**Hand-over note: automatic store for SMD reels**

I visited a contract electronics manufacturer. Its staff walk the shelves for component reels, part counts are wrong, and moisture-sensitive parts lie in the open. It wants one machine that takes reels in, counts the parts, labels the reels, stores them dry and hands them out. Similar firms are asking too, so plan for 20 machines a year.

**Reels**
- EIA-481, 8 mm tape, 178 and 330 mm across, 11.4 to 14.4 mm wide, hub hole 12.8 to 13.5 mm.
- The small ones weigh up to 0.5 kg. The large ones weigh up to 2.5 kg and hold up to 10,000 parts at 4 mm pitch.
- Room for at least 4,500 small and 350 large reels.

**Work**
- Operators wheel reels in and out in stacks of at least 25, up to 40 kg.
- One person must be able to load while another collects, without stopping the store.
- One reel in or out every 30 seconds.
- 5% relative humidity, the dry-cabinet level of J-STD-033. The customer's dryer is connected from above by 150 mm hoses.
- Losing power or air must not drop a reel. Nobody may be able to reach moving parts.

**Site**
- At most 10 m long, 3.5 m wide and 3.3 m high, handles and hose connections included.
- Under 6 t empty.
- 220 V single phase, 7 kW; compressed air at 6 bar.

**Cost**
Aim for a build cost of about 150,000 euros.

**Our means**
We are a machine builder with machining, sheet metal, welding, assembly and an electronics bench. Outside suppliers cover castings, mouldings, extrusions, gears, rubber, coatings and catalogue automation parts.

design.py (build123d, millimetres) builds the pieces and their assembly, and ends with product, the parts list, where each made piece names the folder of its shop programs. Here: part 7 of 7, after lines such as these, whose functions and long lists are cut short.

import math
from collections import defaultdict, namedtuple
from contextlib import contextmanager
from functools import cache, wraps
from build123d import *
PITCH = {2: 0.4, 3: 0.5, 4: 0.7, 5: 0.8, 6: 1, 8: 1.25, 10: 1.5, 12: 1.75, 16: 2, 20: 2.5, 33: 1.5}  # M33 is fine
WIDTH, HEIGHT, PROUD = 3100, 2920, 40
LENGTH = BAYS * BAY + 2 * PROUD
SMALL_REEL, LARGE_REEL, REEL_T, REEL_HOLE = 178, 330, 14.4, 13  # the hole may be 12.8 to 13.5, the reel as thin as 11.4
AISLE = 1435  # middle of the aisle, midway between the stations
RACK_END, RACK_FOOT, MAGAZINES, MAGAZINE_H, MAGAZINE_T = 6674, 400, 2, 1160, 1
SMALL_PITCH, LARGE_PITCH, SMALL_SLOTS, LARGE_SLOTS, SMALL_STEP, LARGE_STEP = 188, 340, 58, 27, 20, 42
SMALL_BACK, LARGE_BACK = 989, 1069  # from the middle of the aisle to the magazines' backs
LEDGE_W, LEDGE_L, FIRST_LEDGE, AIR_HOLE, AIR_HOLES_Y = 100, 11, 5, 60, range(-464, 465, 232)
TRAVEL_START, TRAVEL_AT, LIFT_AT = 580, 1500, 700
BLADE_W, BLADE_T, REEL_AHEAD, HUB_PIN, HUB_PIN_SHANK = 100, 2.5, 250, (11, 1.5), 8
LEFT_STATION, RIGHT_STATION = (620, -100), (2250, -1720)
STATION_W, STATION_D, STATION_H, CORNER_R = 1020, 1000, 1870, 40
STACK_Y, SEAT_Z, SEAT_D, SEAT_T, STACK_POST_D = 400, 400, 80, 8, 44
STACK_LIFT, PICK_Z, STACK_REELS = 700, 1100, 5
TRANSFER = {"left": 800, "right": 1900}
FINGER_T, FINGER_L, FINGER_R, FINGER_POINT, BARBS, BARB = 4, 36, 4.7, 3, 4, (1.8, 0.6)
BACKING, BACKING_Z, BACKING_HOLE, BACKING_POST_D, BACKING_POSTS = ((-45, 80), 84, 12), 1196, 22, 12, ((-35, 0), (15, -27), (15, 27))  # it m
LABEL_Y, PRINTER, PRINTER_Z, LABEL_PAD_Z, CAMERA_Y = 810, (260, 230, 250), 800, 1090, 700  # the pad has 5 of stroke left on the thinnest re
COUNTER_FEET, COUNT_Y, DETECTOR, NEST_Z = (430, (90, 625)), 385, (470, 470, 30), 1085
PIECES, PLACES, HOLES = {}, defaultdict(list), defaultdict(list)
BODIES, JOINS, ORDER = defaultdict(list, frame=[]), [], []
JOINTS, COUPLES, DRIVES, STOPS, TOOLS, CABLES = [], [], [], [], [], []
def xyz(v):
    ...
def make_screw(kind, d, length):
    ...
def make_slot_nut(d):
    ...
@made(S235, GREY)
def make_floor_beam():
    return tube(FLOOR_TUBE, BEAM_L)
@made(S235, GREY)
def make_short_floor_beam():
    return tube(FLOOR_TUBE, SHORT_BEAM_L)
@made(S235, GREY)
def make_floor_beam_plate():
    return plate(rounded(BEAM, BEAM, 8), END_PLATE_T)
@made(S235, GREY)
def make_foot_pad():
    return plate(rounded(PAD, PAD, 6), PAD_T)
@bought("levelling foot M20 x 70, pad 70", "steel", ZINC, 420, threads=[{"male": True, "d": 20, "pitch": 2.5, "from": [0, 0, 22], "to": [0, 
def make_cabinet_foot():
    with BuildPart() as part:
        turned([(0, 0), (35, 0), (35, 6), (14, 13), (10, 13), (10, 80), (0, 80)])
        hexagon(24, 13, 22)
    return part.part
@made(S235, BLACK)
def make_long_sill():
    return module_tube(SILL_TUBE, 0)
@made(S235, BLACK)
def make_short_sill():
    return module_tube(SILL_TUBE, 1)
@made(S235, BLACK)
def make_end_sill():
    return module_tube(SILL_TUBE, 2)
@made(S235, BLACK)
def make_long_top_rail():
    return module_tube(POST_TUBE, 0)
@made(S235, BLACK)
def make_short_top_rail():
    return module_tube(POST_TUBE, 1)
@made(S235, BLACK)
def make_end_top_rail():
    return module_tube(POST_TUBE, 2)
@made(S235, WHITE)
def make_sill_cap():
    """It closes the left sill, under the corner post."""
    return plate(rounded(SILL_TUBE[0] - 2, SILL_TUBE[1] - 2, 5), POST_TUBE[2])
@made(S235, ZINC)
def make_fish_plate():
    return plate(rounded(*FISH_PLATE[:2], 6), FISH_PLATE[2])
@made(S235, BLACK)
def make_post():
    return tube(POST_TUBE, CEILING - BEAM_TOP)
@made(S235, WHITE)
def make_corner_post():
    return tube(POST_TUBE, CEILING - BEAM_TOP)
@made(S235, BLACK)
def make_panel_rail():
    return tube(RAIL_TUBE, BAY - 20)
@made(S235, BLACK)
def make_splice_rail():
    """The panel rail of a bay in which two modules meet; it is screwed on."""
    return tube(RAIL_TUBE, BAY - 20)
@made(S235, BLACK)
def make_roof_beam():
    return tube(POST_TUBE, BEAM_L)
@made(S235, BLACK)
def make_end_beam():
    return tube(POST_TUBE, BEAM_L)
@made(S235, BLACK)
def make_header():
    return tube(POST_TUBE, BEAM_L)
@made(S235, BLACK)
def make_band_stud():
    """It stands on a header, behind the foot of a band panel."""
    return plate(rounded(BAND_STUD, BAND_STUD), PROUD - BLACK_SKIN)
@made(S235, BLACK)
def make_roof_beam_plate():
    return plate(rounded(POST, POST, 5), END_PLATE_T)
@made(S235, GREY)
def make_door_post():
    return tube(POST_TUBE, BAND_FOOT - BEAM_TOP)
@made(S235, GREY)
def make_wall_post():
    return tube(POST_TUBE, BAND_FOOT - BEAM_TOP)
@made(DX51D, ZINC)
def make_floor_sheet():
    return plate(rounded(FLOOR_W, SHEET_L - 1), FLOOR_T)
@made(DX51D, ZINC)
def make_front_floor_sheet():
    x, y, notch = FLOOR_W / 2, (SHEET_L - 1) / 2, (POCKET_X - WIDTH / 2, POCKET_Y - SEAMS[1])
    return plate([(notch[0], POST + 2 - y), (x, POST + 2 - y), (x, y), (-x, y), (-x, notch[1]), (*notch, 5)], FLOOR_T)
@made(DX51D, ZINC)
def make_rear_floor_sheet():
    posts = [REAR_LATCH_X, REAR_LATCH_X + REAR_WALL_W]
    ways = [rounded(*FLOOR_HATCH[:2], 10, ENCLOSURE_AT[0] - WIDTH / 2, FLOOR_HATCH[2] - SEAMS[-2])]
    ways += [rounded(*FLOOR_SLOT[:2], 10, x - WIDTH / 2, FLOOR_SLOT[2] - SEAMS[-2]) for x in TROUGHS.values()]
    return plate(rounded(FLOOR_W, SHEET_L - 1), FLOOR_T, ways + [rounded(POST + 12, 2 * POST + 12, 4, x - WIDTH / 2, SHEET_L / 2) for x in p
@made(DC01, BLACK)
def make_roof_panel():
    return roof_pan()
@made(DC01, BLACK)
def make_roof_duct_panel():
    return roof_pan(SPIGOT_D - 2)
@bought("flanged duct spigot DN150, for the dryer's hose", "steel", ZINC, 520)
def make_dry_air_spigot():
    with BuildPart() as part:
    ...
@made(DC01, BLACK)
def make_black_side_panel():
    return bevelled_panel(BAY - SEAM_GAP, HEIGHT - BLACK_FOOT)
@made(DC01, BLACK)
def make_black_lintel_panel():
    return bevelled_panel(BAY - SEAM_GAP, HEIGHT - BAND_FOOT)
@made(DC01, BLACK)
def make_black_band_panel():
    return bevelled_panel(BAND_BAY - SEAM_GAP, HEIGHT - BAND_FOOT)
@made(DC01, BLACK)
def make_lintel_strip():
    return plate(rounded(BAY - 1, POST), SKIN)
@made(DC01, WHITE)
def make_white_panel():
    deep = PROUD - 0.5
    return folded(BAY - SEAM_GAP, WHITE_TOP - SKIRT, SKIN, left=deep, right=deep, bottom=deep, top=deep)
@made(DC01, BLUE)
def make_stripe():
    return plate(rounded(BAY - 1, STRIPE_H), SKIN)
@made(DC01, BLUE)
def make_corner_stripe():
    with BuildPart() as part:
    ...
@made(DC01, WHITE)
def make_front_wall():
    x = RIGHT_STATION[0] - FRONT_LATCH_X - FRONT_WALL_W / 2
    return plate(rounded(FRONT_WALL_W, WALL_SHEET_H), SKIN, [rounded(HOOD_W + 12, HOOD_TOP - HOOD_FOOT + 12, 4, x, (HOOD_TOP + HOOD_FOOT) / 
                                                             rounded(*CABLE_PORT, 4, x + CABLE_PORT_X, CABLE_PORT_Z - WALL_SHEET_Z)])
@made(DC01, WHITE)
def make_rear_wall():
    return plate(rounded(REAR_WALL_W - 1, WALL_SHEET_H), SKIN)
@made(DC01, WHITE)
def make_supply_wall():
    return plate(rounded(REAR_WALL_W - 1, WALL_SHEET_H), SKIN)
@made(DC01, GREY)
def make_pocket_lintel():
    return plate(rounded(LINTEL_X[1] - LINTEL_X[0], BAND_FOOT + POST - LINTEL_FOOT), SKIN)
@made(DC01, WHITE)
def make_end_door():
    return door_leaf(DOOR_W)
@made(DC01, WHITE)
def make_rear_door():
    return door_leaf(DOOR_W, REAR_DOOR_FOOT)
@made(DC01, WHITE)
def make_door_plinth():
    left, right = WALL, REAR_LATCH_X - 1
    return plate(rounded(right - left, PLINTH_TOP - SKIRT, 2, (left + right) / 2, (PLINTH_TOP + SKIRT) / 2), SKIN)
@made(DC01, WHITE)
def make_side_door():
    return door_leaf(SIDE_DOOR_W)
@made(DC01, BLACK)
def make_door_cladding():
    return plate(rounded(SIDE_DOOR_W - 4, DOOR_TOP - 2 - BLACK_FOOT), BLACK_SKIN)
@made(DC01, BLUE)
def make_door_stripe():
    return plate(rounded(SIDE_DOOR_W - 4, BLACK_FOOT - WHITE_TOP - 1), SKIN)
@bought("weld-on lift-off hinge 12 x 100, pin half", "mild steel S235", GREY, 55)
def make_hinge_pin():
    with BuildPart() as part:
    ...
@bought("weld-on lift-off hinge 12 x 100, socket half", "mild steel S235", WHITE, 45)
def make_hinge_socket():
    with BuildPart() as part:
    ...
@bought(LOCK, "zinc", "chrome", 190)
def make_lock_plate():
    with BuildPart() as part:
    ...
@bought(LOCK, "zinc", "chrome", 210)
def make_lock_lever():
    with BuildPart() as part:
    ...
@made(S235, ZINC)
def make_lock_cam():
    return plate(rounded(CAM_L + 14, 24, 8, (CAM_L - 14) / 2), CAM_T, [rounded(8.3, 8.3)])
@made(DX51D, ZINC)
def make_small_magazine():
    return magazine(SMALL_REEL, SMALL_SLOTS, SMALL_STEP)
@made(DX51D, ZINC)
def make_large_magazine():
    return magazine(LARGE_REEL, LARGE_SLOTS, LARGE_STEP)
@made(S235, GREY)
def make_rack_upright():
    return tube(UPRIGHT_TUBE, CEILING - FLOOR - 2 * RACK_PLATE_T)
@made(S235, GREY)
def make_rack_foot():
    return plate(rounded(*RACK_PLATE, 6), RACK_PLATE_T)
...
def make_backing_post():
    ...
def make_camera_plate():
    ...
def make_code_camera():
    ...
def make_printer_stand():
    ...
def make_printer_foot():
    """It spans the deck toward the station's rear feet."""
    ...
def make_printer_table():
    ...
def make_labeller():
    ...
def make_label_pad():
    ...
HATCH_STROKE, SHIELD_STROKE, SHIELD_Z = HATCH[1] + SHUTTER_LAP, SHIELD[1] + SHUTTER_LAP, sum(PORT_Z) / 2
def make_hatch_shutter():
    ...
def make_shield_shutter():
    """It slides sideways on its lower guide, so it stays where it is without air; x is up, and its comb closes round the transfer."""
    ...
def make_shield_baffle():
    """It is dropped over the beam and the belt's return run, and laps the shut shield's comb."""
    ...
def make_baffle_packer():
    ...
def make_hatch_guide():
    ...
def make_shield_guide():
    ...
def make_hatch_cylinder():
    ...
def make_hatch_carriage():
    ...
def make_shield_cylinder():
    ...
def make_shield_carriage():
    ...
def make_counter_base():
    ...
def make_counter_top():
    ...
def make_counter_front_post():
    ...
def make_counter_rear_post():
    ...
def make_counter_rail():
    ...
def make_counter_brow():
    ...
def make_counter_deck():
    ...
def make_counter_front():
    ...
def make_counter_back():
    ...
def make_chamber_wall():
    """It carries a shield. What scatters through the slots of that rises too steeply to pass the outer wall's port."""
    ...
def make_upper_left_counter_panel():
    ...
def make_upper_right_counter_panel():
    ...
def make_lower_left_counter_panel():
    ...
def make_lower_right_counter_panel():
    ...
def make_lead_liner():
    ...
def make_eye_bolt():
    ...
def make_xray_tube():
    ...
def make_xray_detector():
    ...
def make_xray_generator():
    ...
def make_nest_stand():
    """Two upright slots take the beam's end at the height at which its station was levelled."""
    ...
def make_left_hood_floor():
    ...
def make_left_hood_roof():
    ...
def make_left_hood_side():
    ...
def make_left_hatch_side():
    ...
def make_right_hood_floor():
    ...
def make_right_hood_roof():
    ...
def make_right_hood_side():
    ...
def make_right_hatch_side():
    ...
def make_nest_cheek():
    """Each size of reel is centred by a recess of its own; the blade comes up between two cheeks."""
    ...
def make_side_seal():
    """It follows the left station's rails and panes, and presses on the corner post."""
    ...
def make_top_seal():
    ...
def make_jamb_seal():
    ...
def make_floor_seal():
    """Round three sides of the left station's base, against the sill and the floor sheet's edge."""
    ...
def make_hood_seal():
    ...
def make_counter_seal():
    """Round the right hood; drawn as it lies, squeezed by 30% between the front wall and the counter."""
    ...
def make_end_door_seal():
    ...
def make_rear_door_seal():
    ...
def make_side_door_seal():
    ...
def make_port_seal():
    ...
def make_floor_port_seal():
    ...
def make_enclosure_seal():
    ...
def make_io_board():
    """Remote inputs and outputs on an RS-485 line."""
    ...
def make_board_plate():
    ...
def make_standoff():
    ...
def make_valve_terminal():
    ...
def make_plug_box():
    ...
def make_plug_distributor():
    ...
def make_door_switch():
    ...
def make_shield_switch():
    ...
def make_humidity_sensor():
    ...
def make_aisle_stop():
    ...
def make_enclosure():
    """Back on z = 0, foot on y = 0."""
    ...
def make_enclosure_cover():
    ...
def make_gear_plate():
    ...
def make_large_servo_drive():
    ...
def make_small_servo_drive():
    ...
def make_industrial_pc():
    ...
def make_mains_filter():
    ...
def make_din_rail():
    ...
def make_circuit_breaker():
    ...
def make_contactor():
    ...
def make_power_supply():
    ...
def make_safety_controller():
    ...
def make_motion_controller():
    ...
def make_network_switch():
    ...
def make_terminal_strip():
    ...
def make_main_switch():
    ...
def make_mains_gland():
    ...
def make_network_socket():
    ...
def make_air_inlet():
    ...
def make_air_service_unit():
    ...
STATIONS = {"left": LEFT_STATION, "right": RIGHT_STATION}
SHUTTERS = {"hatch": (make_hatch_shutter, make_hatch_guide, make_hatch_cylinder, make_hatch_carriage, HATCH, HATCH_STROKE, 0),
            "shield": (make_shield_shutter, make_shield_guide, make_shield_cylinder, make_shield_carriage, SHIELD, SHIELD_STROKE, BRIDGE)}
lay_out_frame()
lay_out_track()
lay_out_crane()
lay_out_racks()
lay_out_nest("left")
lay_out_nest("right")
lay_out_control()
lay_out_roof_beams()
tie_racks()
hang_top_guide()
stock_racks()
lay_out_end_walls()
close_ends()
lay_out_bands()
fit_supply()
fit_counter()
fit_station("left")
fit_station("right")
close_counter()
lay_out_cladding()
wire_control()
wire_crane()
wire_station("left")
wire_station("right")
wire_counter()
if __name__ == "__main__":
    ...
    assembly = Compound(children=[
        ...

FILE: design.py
        *[p * make_lower_side_gasket() for p in PLACES["Lower side gasket"]],  # Lower side gasket
        *[p * make_upper_side_gasket() for p in PLACES["Upper side gasket"]],  # Upper side gasket
        *[p * make_service_pane() for p in PLACES["Service pane"]],  # Service pane
        *[p * make_tie_pad() for p in PLACES["Tie pad"]],  # Tie pad
        *[p * make_floor_tie() for p in PLACES["Floor tie"]],  # Floor tie
        *[p * make_station_roof() for p in PLACES["Station roof"]],  # Station roof
        *[p * make_station_door() for p in PLACES["Station door"]],  # Station door
        *[p * make_door_pane() for p in PLACES["Door pane"]],  # Door pane
        *[p * make_door_handle() for p in PLACES["Door handle"]],  # Door handle
        *[p * make_fixed_hinge_leaf() for p in PLACES["Fixed hinge leaf"]],  # Fixed hinge leaf
        *[p * make_moving_hinge_leaf() for p in PLACES["Moving hinge leaf"]],  # Moving hinge leaf
        *[p * make_door_catch() for p in PLACES["Door catch"]],  # Door catch
        *[p * make_touch_screen() for p in PLACES["Touch screen"]],  # Touch screen
        *[p * make_key_switch() for p in PLACES["Key switch"]],  # Key switch
        *[p * make_yellow_button() for p in PLACES["Yellow button"]],  # Yellow button
        *[p * make_green_button() for p in PLACES["Green button"]],  # Green button
        *[p * make_emergency_stop() for p in PLACES["Emergency stop"]],  # Emergency stop
        *[p * make_stop_guard() for p in PLACES["Stop guard"]],  # Stop guard
        *[p * make_ring_nut() for p in PLACES["Ring nut"]],  # Ring nut
        *[p * make_light_curtain() for p in PLACES["Light curtain"]],  # Light curtain
        *[p * make_tower_body() for p in PLACES["Tower body"]],  # Tower body
        *[p * make_amber_lamp() for p in PLACES["Amber lamp"]],  # Amber lamp
        *[p * make_green_lamp() for p in PLACES["Green lamp"]],  # Green lamp
        *[p * make_red_lamp() for p in PLACES["Red lamp"]],  # Red lamp
        *[p * make_trolley_deck() for p in PLACES["Trolley deck"]],  # Trolley deck
        *[p * make_trolley_upright() for p in PLACES["Trolley upright"]],  # Trolley upright
        *[p * make_trolley_bar() for p in PLACES["Trolley bar"]],  # Trolley bar
        *[p * make_trolley_foot_bar() for p in PLACES["Trolley foot bar"]],  # Trolley foot bar
        *[p * make_trolley_gusset() for p in PLACES["Trolley gusset"]],  # Trolley gusset
        *[p * make_trolley_end_panel() for p in PLACES["Trolley end panel"]],  # Trolley end panel
        *[p * make_stack_post() for p in PLACES["Stack post"]],  # Stack post
        *[p * make_stack_seat() for p in PLACES["Stack seat"]],  # Stack seat
        *[p * make_stack_spindle() for p in PLACES["Stack spindle"]],  # Stack spindle
        *[p * make_counterweight() for p in PLACES["Counterweight"]],  # Counterweight
        *[p * make_dock_guide() for p in PLACES["Dock guide"]],  # Dock guide
        *[p * make_dock_magnet() for p in PLACES["Dock magnet"]],  # Dock magnet
        *[p * make_lift_column() for p in PLACES["Lift column"]],  # Lift column
        *[p * make_stack_rail() for p in PLACES["Stack rail"]],  # Stack rail
        *[p * make_stack_nut_strip() for p in PLACES["Stack nut strip"]],  # Stack nut strip
        *[p * make_stack_carriage() for p in PLACES["Stack carriage"]],  # Stack carriage
        *[p * make_stack_fork() for p in PLACES["Stack fork"]],  # Stack fork
        *[p * make_ball_screw() for p in PLACES["Ball screw"]],  # Ball screw
        *[p * make_ball_nut() for p in PLACES["Ball nut"]],  # Ball nut
        *[p * make_fixed_support() for p in PLACES["Fixed support"]],  # Fixed support
        *[p * make_support_inner_ring() for p in PLACES["Support inner ring"]],  # Support inner ring
        *[p * make_floating_support() for p in PLACES["Floating support"]],  # Floating support
        *[p * make_support_plate() for p in PLACES["Support plate"]],  # Support plate
        *[p * make_coupling() for p in PLACES["Coupling"]],  # Coupling
        *[p * make_stack_motor_bracket() for p in PLACES["Stack motor bracket"]],  # Stack motor bracket
        *[p * make_left_transfer_beam() for p in PLACES["Left transfer beam"]],  # Left transfer beam
        *[p * make_right_transfer_beam() for p in PLACES["Right transfer beam"]],  # Right transfer beam
        *[p * make_left_transfer_rail() for p in PLACES["Left transfer rail"]],  # Left transfer rail
        *[p * make_right_transfer_rail() for p in PLACES["Right transfer rail"]],  # Right transfer rail
        *[p * make_transfer_block() for p in PLACES["Transfer block"]],  # Transfer block
        *[p * make_left_nut_strip() for p in PLACES["Left nut strip"]],  # Left nut strip
        *[p * make_right_nut_strip() for p in PLACES["Right nut strip"]],  # Right nut strip
        *[p * make_left_transfer_belt() for p in PLACES["Left transfer belt"]],  # Left transfer belt
        *[p * make_right_transfer_belt() for p in PLACES["Right transfer belt"]],  # Right transfer belt
        *[p * make_transfer_pulley() for p in PLACES["Transfer pulley"]],  # Transfer pulley
        *[p * make_transfer_idler() for p in PLACES["Transfer idler"]],  # Transfer idler
        *[p * make_transfer_idler_hub() for p in PLACES["Transfer idler hub"]],  # Transfer idler hub
        *[p * make_transfer_idler_plate() for p in PLACES["Transfer idler plate"]],  # Transfer idler plate
        *[p * make_transfer_motor_bracket() for p in PLACES["Transfer motor bracket"]],  # Transfer motor bracket
        *[p * make_beam_hanger() for p in PLACES["Beam hanger"]],  # Beam hanger
        *[p * make_beam_prop() for p in PLACES["Beam prop"]],  # Beam prop
        *[p * make_transfer_stop() for p in PLACES["Transfer stop"]],  # Transfer stop
        *[p * make_transfer_sled() for p in PLACES["Transfer sled"]],  # Transfer sled
        *[p * make_sensor_flag() for p in PLACES["Sensor flag"]],  # Sensor flag
        *[p * make_lead_wrap() for p in PLACES["Lead wrap"]],  # Lead wrap
        *[p * make_transfer_belt_block() for p in PLACES["Transfer belt block"]],  # Transfer belt block
        *[p * make_transfer_belt_clamp() for p in PLACES["Transfer belt clamp"]],  # Transfer belt clamp
        *[p * make_air_slide_body() for p in PLACES["Air slide body"]],  # Air slide body
        *[p * make_air_slide_table() for p in PLACES["Air slide table"]],  # Air slide table
        *[p * make_chuck_body() for p in PLACES["Chuck body"]],  # Chuck body
        *[p * make_chuck_jaw() for p in PLACES["Chuck jaw"]],  # Chuck jaw
        *[p * make_gripper_finger() for p in PLACES["Gripper finger"]],  # Gripper finger
        *[p * make_backing_plate() for p in PLACES["Backing plate"]],  # Backing plate
        *[p * make_backing_post() for p in PLACES["Backing post"]],  # Backing post
        *[p * make_camera_plate() for p in PLACES["Camera plate"]],  # Camera plate
        *[p * make_code_camera() for p in PLACES["Code camera"]],  # Code camera
        *[p * make_printer_stand() for p in PLACES["Printer stand"]],  # Printer stand
        *[p * make_printer_foot() for p in PLACES["Printer foot"]],  # Printer foot
        *[p * make_printer_table() for p in PLACES["Printer table"]],  # Printer table
        *[p * make_labeller() for p in PLACES["Labeller"]],  # Labeller
        *[p * make_label_pad() for p in PLACES["Label pad"]],  # Label pad
        *[p * make_hatch_shutter() for p in PLACES["Hatch shutter"]],  # Hatch shutter
        *[p * make_shield_shutter() for p in PLACES["Shield shutter"]],  # Shield shutter
        *[p * make_shield_baffle() for p in PLACES["Shield baffle"]],  # Shield baffle
        *[p * make_baffle_packer() for p in PLACES["Baffle packer"]],  # Baffle packer
        *[p * make_hatch_guide() for p in PLACES["Hatch guide"]],  # Hatch guide
        *[p * make_shield_guide() for p in PLACES["Shield guide"]],  # Shield guide
        *[p * make_hatch_cylinder() for p in PLACES["Hatch cylinder"]],  # Hatch cylinder
        *[p * make_hatch_carriage() for p in PLACES["Hatch carriage"]],  # Hatch carriage
        *[p * make_shield_cylinder() for p in PLACES["Shield cylinder"]],  # Shield cylinder
        *[p * make_shield_carriage() for p in PLACES["Shield carriage"]],  # Shield carriage
        *[p * make_counter_base() for p in PLACES["Counter base"]],  # Counter base
        *[p * make_counter_top() for p in PLACES["Counter top"]],  # Counter top
        *[p * make_counter_front_post() for p in PLACES["Counter front post"]],  # Counter front post
        *[p * make_counter_rear_post() for p in PLACES["Counter rear post"]],  # Counter rear post
        *[p * make_counter_rail() for p in PLACES["Counter rail"]],  # Counter rail
        *[p * make_counter_brow() for p in PLACES["Counter brow"]],  # Counter brow
        *[p * make_counter_deck() for p in PLACES["Counter deck"]],  # Counter deck
        *[p * make_counter_front() for p in PLACES["Counter front"]],  # Counter front
        *[p * make_counter_back() for p in PLACES["Counter back"]],  # Counter back
        *[p * make_chamber_wall() for p in PLACES["Chamber wall"]],  # Chamber wall
        *[p * make_upper_left_counter_panel() for p in PLACES["Upper left counter panel"]],  # Upper left counter panel
        *[p * make_upper_right_counter_panel() for p in PLACES["Upper right counter panel"]],  # Upper right counter panel
        *[p * make_lower_left_counter_panel() for p in PLACES["Lower left counter panel"]],  # Lower left counter panel
        *[p * make_lower_right_counter_panel() for p in PLACES["Lower right counter panel"]],  # Lower right counter panel
        *[p * make_lead_liner() for p in PLACES["Lead liner"]],  # Lead liner
        *[p * make_eye_bolt() for p in PLACES["Eye bolt"]],  # Eye bolt
        *[p * make_xray_tube() for p in PLACES["Xray tube"]],  # Xray tube
        *[p * make_xray_detector() for p in PLACES["Xray detector"]],  # Xray detector
        *[p * make_xray_generator() for p in PLACES["Xray generator"]],  # Xray generator
        *[p * make_nest_stand() for p in PLACES["Nest stand"]],  # Nest stand
        *[p * make_left_hood_floor() for p in PLACES["Left hood floor"]],  # Left hood floor
        *[p * make_left_hood_roof() for p in PLACES["Left hood roof"]],  # Left hood roof
        *[p * make_left_hood_side() for p in PLACES["Left hood side"]],  # Left hood side
        *[p * make_left_hatch_side() for p in PLACES["Left hatch side"]],  # Left hatch side
        *[p * make_right_hood_floor() for p in PLACES["Right hood floor"]],  # Right hood floor
        *[p * make_right_hood_roof() for p in PLACES["Right hood roof"]],  # Right hood roof
        *[p * make_right_hood_side() for p in PLACES["Right hood side"]],  # Right hood side
        *[p * make_right_hatch_side() for p in PLACES["Right hatch side"]],  # Right hatch side
        *[p * make_nest_cheek() for p in PLACES["Nest cheek"]],  # Nest cheek
        *[p * make_side_seal() for p in PLACES["Side seal"]],  # Side seal
        *[p * make_top_seal() for p in PLACES["Top seal"]],  # Top seal
        *[p * make_jamb_seal() for p in PLACES["Jamb seal"]],  # Jamb seal
        *[p * make_floor_seal() for p in PLACES["Floor seal"]],  # Floor seal
        *[p * make_hood_seal() for p in PLACES["Hood seal"]],  # Hood seal
        *[p * make_counter_seal() for p in PLACES["Counter seal"]],  # Counter seal
        *[p * make_end_door_seal() for p in PLACES["End door seal"]],  # End door seal
        *[p * make_rear_door_seal() for p in PLACES["Rear door seal"]],  # Rear door seal
        *[p * make_side_door_seal() for p in PLACES["Side door seal"]],  # Side door seal
        *[p * make_port_seal() for p in PLACES["Port seal"]],  # Port seal
        *[p * make_floor_port_seal() for p in PLACES["Floor port seal"]],  # Floor port seal
        *[p * make_enclosure_seal() for p in PLACES["Enclosure seal"]],  # Enclosure seal
        *[p * make_io_board() for p in PLACES["Io board"]],  # Io board
        *[p * make_board_plate() for p in PLACES["Board plate"]],  # Board plate
        *[p * make_standoff() for p in PLACES["Standoff"]],  # Standoff
        *[p * make_valve_terminal() for p in PLACES["Valve terminal"]],  # Valve terminal
        *[p * make_plug_box() for p in PLACES["Plug box"]],  # Plug box
        *[p * make_plug_distributor() for p in PLACES["Plug distributor"]],  # Plug distributor
        *[p * make_door_switch() for p in PLACES["Door switch"]],  # Door switch
        *[p * make_shield_switch() for p in PLACES["Shield switch"]],  # Shield switch
        *[p * make_humidity_sensor() for p in PLACES["Humidity sensor"]],  # Humidity sensor
        *[p * make_aisle_stop() for p in PLACES["Aisle stop"]],  # Aisle stop
        *[p * make_enclosure() for p in PLACES["Enclosure"]],  # Enclosure
        *[p * make_enclosure_cover() for p in PLACES["Enclosure cover"]],  # Enclosure cover
        *[p * make_gear_plate() for p in PLACES["Gear plate"]],  # Gear plate
        *[p * make_large_servo_drive() for p in PLACES["Large servo drive"]],  # Large servo drive
        *[p * make_small_servo_drive() for p in PLACES["Small servo drive"]],  # Small servo drive
        *[p * make_industrial_pc() for p in PLACES["Industrial pc"]],  # Industrial pc
        *[p * make_mains_filter() for p in PLACES["Mains filter"]],  # Mains filter
        *[p * make_din_rail() for p in PLACES["Din rail"]],  # Din rail
        *[p * make_circuit_breaker() for p in PLACES["Circuit breaker"]],  # Circuit breaker
        *[p * make_contactor() for p in PLACES["Contactor"]],  # Contactor
        *[p * make_power_supply() for p in PLACES["Power supply"]],  # Power supply
        *[p * make_safety_controller() for p in PLACES["Safety controller"]],  # Safety controller
        *[p * make_motion_controller() for p in PLACES["Motion controller"]],  # Motion controller
        *[p * make_network_switch() for p in PLACES["Network switch"]],  # Network switch
        *[p * make_terminal_strip() for p in PLACES["Terminal strip"]],  # Terminal strip
        *[p * make_main_switch() for p in PLACES["Main switch"]],  # Main switch
        *[p * make_mains_gland() for p in PLACES["Mains gland"]],  # Mains gland
        *[p * make_network_socket() for p in PLACES["Network socket"]],  # Network socket
        *[p * make_air_inlet() for p in PLACES["Air inlet"]],  # Air inlet
        *[p * make_air_service_unit() for p in PLACES["Air service unit"]],  # Air service unit
        *[p * make_slot_nut(4) for p in PLACES["Slot nut M4"]],  # Slot nut M4
        *[p * make_slot_nut(5) for p in PLACES["Slot nut M5"]],  # Slot nut M5
        *[p * make_slot_nut(6) for p in PLACES["Slot nut M6"]],  # Slot nut M6
        *[p * make_screw("Black", 5, 10) for p in PLACES["Black screw M5x10"]],  # Black screw M5x10
        *[p * make_screw("Button", 4, 5) for p in PLACES["Button screw M4x5"]],  # Button screw M4x5
        *[p * make_screw("Button", 4, 6) for p in PLACES["Button screw M4x6"]],  # Button screw M4x6
        *[p * make_screw("Button", 4, 16) for p in PLACES["Button screw M4x16"]],  # Button screw M4x16
        *[p * make_screw("Button", 4, 30) for p in PLACES["Button screw M4x30"]],  # Button screw M4x30
        *[p * make_screw("Button", 5, 6) for p in PLACES["Button screw M5x6"]],  # Button screw M5x6
        *[p * make_screw("Button", 5, 8) for p in PLACES["Button screw M5x8"]],  # Button screw M5x8
        *[p * make_screw("Button", 5, 12) for p in PLACES["Button screw M5x12"]],  # Button screw M5x12
        *[p * make_screw("Button", 5, 16) for p in PLACES["Button screw M5x16"]],  # Button screw M5x16
        *[p * make_screw("Button", 6, 8) for p in PLACES["Button screw M6x8"]],  # Button screw M6x8
        *[p * make_screw("Button", 6, 10) for p in PLACES["Button screw M6x10"]],  # Button screw M6x10
        *[p * make_screw("Button", 6, 12) for p in PLACES["Button screw M6x12"]],  # Button screw M6x12
        *[p * make_screw("Button", 6, 20) for p in PLACES["Button screw M6x20"]],  # Button screw M6x20
        *[p * make_screw("Button", 8, 16) for p in PLACES["Button screw M8x16"]],  # Button screw M8x16
        *[p * make_screw("Button", 8, 20) for p in PLACES["Button screw M8x20"]],  # Button screw M8x20
        *[p * make_screw("Cap", 2, 12) for p in PLACES["Cap screw M2x12"]],  # Cap screw M2x12
        *[p * make_screw("Cap", 3, 6) for p in PLACES["Cap screw M3x6"]],  # Cap screw M3x6
        *[p * make_screw("Cap", 3, 8) for p in PLACES["Cap screw M3x8"]],  # Cap screw M3x8
        *[p * make_screw("Cap", 3, 10) for p in PLACES["Cap screw M3x10"]],  # Cap screw M3x10
        *[p * make_screw("Cap", 3, 25) for p in PLACES["Cap screw M3x25"]],  # Cap screw M3x25
        *[p * make_screw("Cap", 3, 40) for p in PLACES["Cap screw M3x40"]],  # Cap screw M3x40
        *[p * make_screw("Cap", 4, 6) for p in PLACES["Cap screw M4x6"]],  # Cap screw M4x6
        *[p * make_screw("Cap", 4, 8) for p in PLACES["Cap screw M4x8"]],  # Cap screw M4x8
        *[p * make_screw("Cap", 4, 10) for p in PLACES["Cap screw M4x10"]],  # Cap screw M4x10
        *[p * make_screw("Cap", 4, 12) for p in PLACES["Cap screw M4x12"]],  # Cap screw M4x12
        *[p * make_screw("Cap", 4, 14) for p in PLACES["Cap screw M4x14"]],  # Cap screw M4x14
        *[p * make_screw("Cap", 4, 16) for p in PLACES["Cap screw M4x16"]],  # Cap screw M4x16
        *[p * make_screw("Cap", 4, 20) for p in PLACES["Cap screw M4x20"]],  # Cap screw M4x20
        *[p * make_screw("Cap", 4, 35) for p in PLACES["Cap screw M4x35"]],  # Cap screw M4x35
        *[p * make_screw("Cap", 5, 12) for p in PLACES["Cap screw M5x12"]],  # Cap screw M5x12
        *[p * make_screw("Cap", 5, 14) for p in PLACES["Cap screw M5x14"]],  # Cap screw M5x14
        *[p * make_screw("Cap", 5, 16) for p in PLACES["Cap screw M5x16"]],  # Cap screw M5x16
        *[p * make_screw("Cap", 5, 20) for p in PLACES["Cap screw M5x20"]],  # Cap screw M5x20
        *[p * make_screw("Cap", 5, 25) for p in PLACES["Cap screw M5x25"]],  # Cap screw M5x25
        *[p * make_screw("Cap", 5, 30) for p in PLACES["Cap screw M5x30"]],  # Cap screw M5x30
        *[p * make_screw("Cap", 5, 40) for p in PLACES["Cap screw M5x40"]],  # Cap screw M5x40
        *[p * make_screw("Cap", 6, 10) for p in PLACES["Cap screw M6x10"]],  # Cap screw M6x10
        *[p * make_screw("Cap", 6, 14) for p in PLACES["Cap screw M6x14"]],  # Cap screw M6x14
        *[p * make_screw("Cap", 6, 16) for p in PLACES["Cap screw M6x16"]],  # Cap screw M6x16
        *[p * make_screw("Cap", 6, 20) for p in PLACES["Cap screw M6x20"]],  # Cap screw M6x20
        *[p * make_screw("Cap", 6, 25) for p in PLACES["Cap screw M6x25"]],  # Cap screw M6x25
        *[p * make_screw("Cap", 6, 30) for p in PLACES["Cap screw M6x30"]],  # Cap screw M6x30
        *[p * make_screw("Cap", 6, 35) for p in PLACES["Cap screw M6x35"]],  # Cap screw M6x35
        *[p * make_screw("Cap", 6, 40) for p in PLACES["Cap screw M6x40"]],  # Cap screw M6x40
        *[p * make_screw("Cap", 6, 55) for p in PLACES["Cap screw M6x55"]],  # Cap screw M6x55
        *[p * make_screw("Cap", 6, 70) for p in PLACES["Cap screw M6x70"]],  # Cap screw M6x70
        *[p * make_screw("Cap", 6, 90) for p in PLACES["Cap screw M6x90"]],  # Cap screw M6x90
        *[p * make_screw("Cap", 8, 12) for p in PLACES["Cap screw M8x12"]],  # Cap screw M8x12
        *[p * make_screw("Cap", 8, 16) for p in PLACES["Cap screw M8x16"]],  # Cap screw M8x16
        *[p * make_screw("Cap", 8, 20) for p in PLACES["Cap screw M8x20"]],  # Cap screw M8x20
        *[p * make_screw("Cap", 8, 30) for p in PLACES["Cap screw M8x30"]],  # Cap screw M8x30
        *[p * make_screw("Cap", 8, 40) for p in PLACES["Cap screw M8x40"]],  # Cap screw M8x40
        *[p * make_screw("Cap", 8, 55) for p in PLACES["Cap screw M8x55"]],  # Cap screw M8x55
        *[p * make_screw("Cap", 8, 65) for p in PLACES["Cap screw M8x65"]],  # Cap screw M8x65
        *[p * make_screw("Cap", 10, 30) for p in PLACES["Cap screw M10x30"]],  # Cap screw M10x30
        *[p * make_screw("Cap", 10, 40) for p in PLACES["Cap screw M10x40"]],  # Cap screw M10x40
        *[p * make_screw("Cap", 12, 20) for p in PLACES["Cap screw M12x20"]],  # Cap screw M12x20
        *[p * make_screw("Sunk", 3, 10) for p in PLACES["Sunk screw M3x10"]],  # Sunk screw M3x10
        *[p * make_screw("Sunk", 4, 16) for p in PLACES["Sunk screw M4x16"]],  # Sunk screw M4x16
        *[p * make_screw("Sunk", 5, 12) for p in PLACES["Sunk screw M5x12"]],  # Sunk screw M5x12

        *[p * make_screw("Sunk", 6, 20) for p in PLACES["Sunk screw M6x20"]],  # Sunk screw M6x20
        *[p * make_screw("Sunk", 8, 30) for p in PLACES["Sunk screw M8x30"]],  # Sunk screw M8x30
    ])

    for name, entry in PIECES.items():
        if "bought" in entry:
            tapped = [{"male": False, "d": h["d"], "pitch": PITCH[h["d"]], "from": h["at"], "to": xyz(Vector(h["at"]) + Vector(h["way"]) * h["depth"])} for h in HOLES[name] if h.get("tap")]
            if tapped:
                entry["threads"] = entry.get("threads", []) + tapped
    SHOW_SLOT = LARGE_START - 8.5 * SMALL_PITCH - TRAVEL_START - TRAVEL_AT  # travel to a column of the right rack
    SHOW_LEDGE = FIRST_LEDGE + MAGAZINE_T / 2 + MAGAZINE_H + 22 * SMALL_STEP + 2 - LIFT_AT
    RACK_REACH = (SMALL_BACK - MAGAZINE_T - 2 - SMALL_REEL / 2 - REEL_AHEAD) / 2
    NEST_REACH = (RIGHT_STATION[0] - AISLE - REEL_AHEAD) / 2
    PICK = BACKING_Z - PICK_Z
    JAW_GRIP = round(math.sqrt(REEL_HOLE**2 - FINGER_T**2) / 2 - FINGER_R, 2)
    jaws = lambda travel: {f"{name} jaw {k}": travel for name in STATIONS for k in (1, 2, 3)}
    product = {
        "name": "Automated SMD reel storage system",
        "yearly": 20,
        "pieces": {name: entry for name, entry in PIECES.items() if PLACES[name]},
        "bodies": BODIES,
        "joins": JOINS,
        "joints": JOINTS,
        "couples": COUPLES,
        "drives": DRIVES,
        "stops": STOPS,
        "tools": TOOLS,
        # 220 V 32 A, single phase: gland, main switch, filter, three breakers of 16 A.
        #   Breaker 1, two contactors in series, then the eight servo drives, 3.3 kW together. Each feeds its motor's winding, 24 V brake and encoder by one cable:
        #   drives 0 and 1 (18 A peak): travel and lift; drives 2 to 7 (9 A peak): swivel, fork, two stack lifts, two transfers.
        #   Breaker 2: the 24 V 20 A supply. Breaker 3: X-ray generator (1.5 kW) and labeller (250 W), by the right harness.
        # 24 V 20 A: PC, network switch, motion and safety controllers, the drives' logic and brakes, and by the harnesses the plug boxes.
        #   Station plug boxes: screen (1.3 A) and camera (0.6 A), each with its network lead; light curtain; the I/O board (0.7 A) on RS-485.
        #   Station board, inputs: dock sensor, four limits, stack top, two buttons, key, the air slide's two reed switches, which run with its air line to the valve terminal.
        #   Station board, outputs: dock magnet (0.17 A), three lamps, and four valves (0.04 A each) for slide down, slide up, rod lock and chuck.
        #   Crane board: lift limits, and by the lift's chain fork home and reel on fork.
        #   Travel limits, hatch and shield valves, humidity sensor and detector hang on the front, rear and counter plug boxes.
        # Stop circuit: two channels from each device through its plug box and harness to the safety controller; none passes an I/O board.
        #   Both stations' stop buttons, the aisle stop, three door switches and two door catches: the drives brake to rest (stop category 1),
        #   then contactors, torque, dump valve and generator drop out. Brakes and rod locks close, the chucks keep their grip, the shields stay where they are.
        #   A broken light curtain does the same to its own station's axes alone, so that trolleys are changed while the crane works.
        #   The generator's interlock also needs the safety switches of both shut shields and both upper side panels.
        # Air, 6 bar: inlet, service unit, then in the station harnesses to the valve terminals, air slides, chucks, label pad and shutters.
        "cables": CABLES,
        "order": ORDER,
        "show": [
            {"move": {"travel": -TRAVEL_AT, "lift": -6, "swivel": 90, "right hatch": HATCH_STROKE, "left stroke": PICK, "right stroke": PICK}, "seconds": 1.1},
            {"move": {"fork": NEST_REACH, **jaws(JAW_GRIP)}, "seconds": 0.6},
            {"move": {"fork": 0, "left stroke": 0, "right stroke": 0}, "seconds": 0.6},
            {"move": {"travel": SHOW_SLOT, "lift": SHOW_LEDGE, "right hatch": 0, "left transfer": TRANSFER["left"], "right transfer": STATION_D + COUNT_Y - STACK_Y, "left stack lift": -400}, "seconds": 1.6},
            {"move": {"fork": RACK_REACH, "left stroke": PICK, "right stroke": PICK, **jaws(0)}, "seconds": 0.6},
            {"move": {"fork": 0, "left stroke": 0, "right stroke": 0, "right stack lift": -400}, "seconds": 0.6},
            {"move": {"travel": 0, "lift": 0, "left transfer": 0, "right transfer": LABEL_Y - STACK_Y, "left hatch": HATCH_STROKE}, "seconds": 1},
            {"move": {"swivel": -90, "front shield": -SHIELD_STROKE, "rear shield": -SHIELD_STROKE, "label pad": BACKING_Z - REEL_T - LABEL_PAD_Z, "left stack lift": 0, "right stack lift": 0}, "seconds": 0.9},
            {"move": {"swivel": 0, "front shield": 0, "rear shield": 0, "label pad": 0, "left hatch": 0}, "seconds": 0.7},
            {"move": {"right transfer": TRANSFER["right"]}, "seconds": 1},
        ],
        "spec": {
            "size": [WIDTH, LENGTH - RIGHT_STATION[1], 3000],
            "grams": 5100000,
            "volts": 220,
            "watts": 7000,
        },
    }
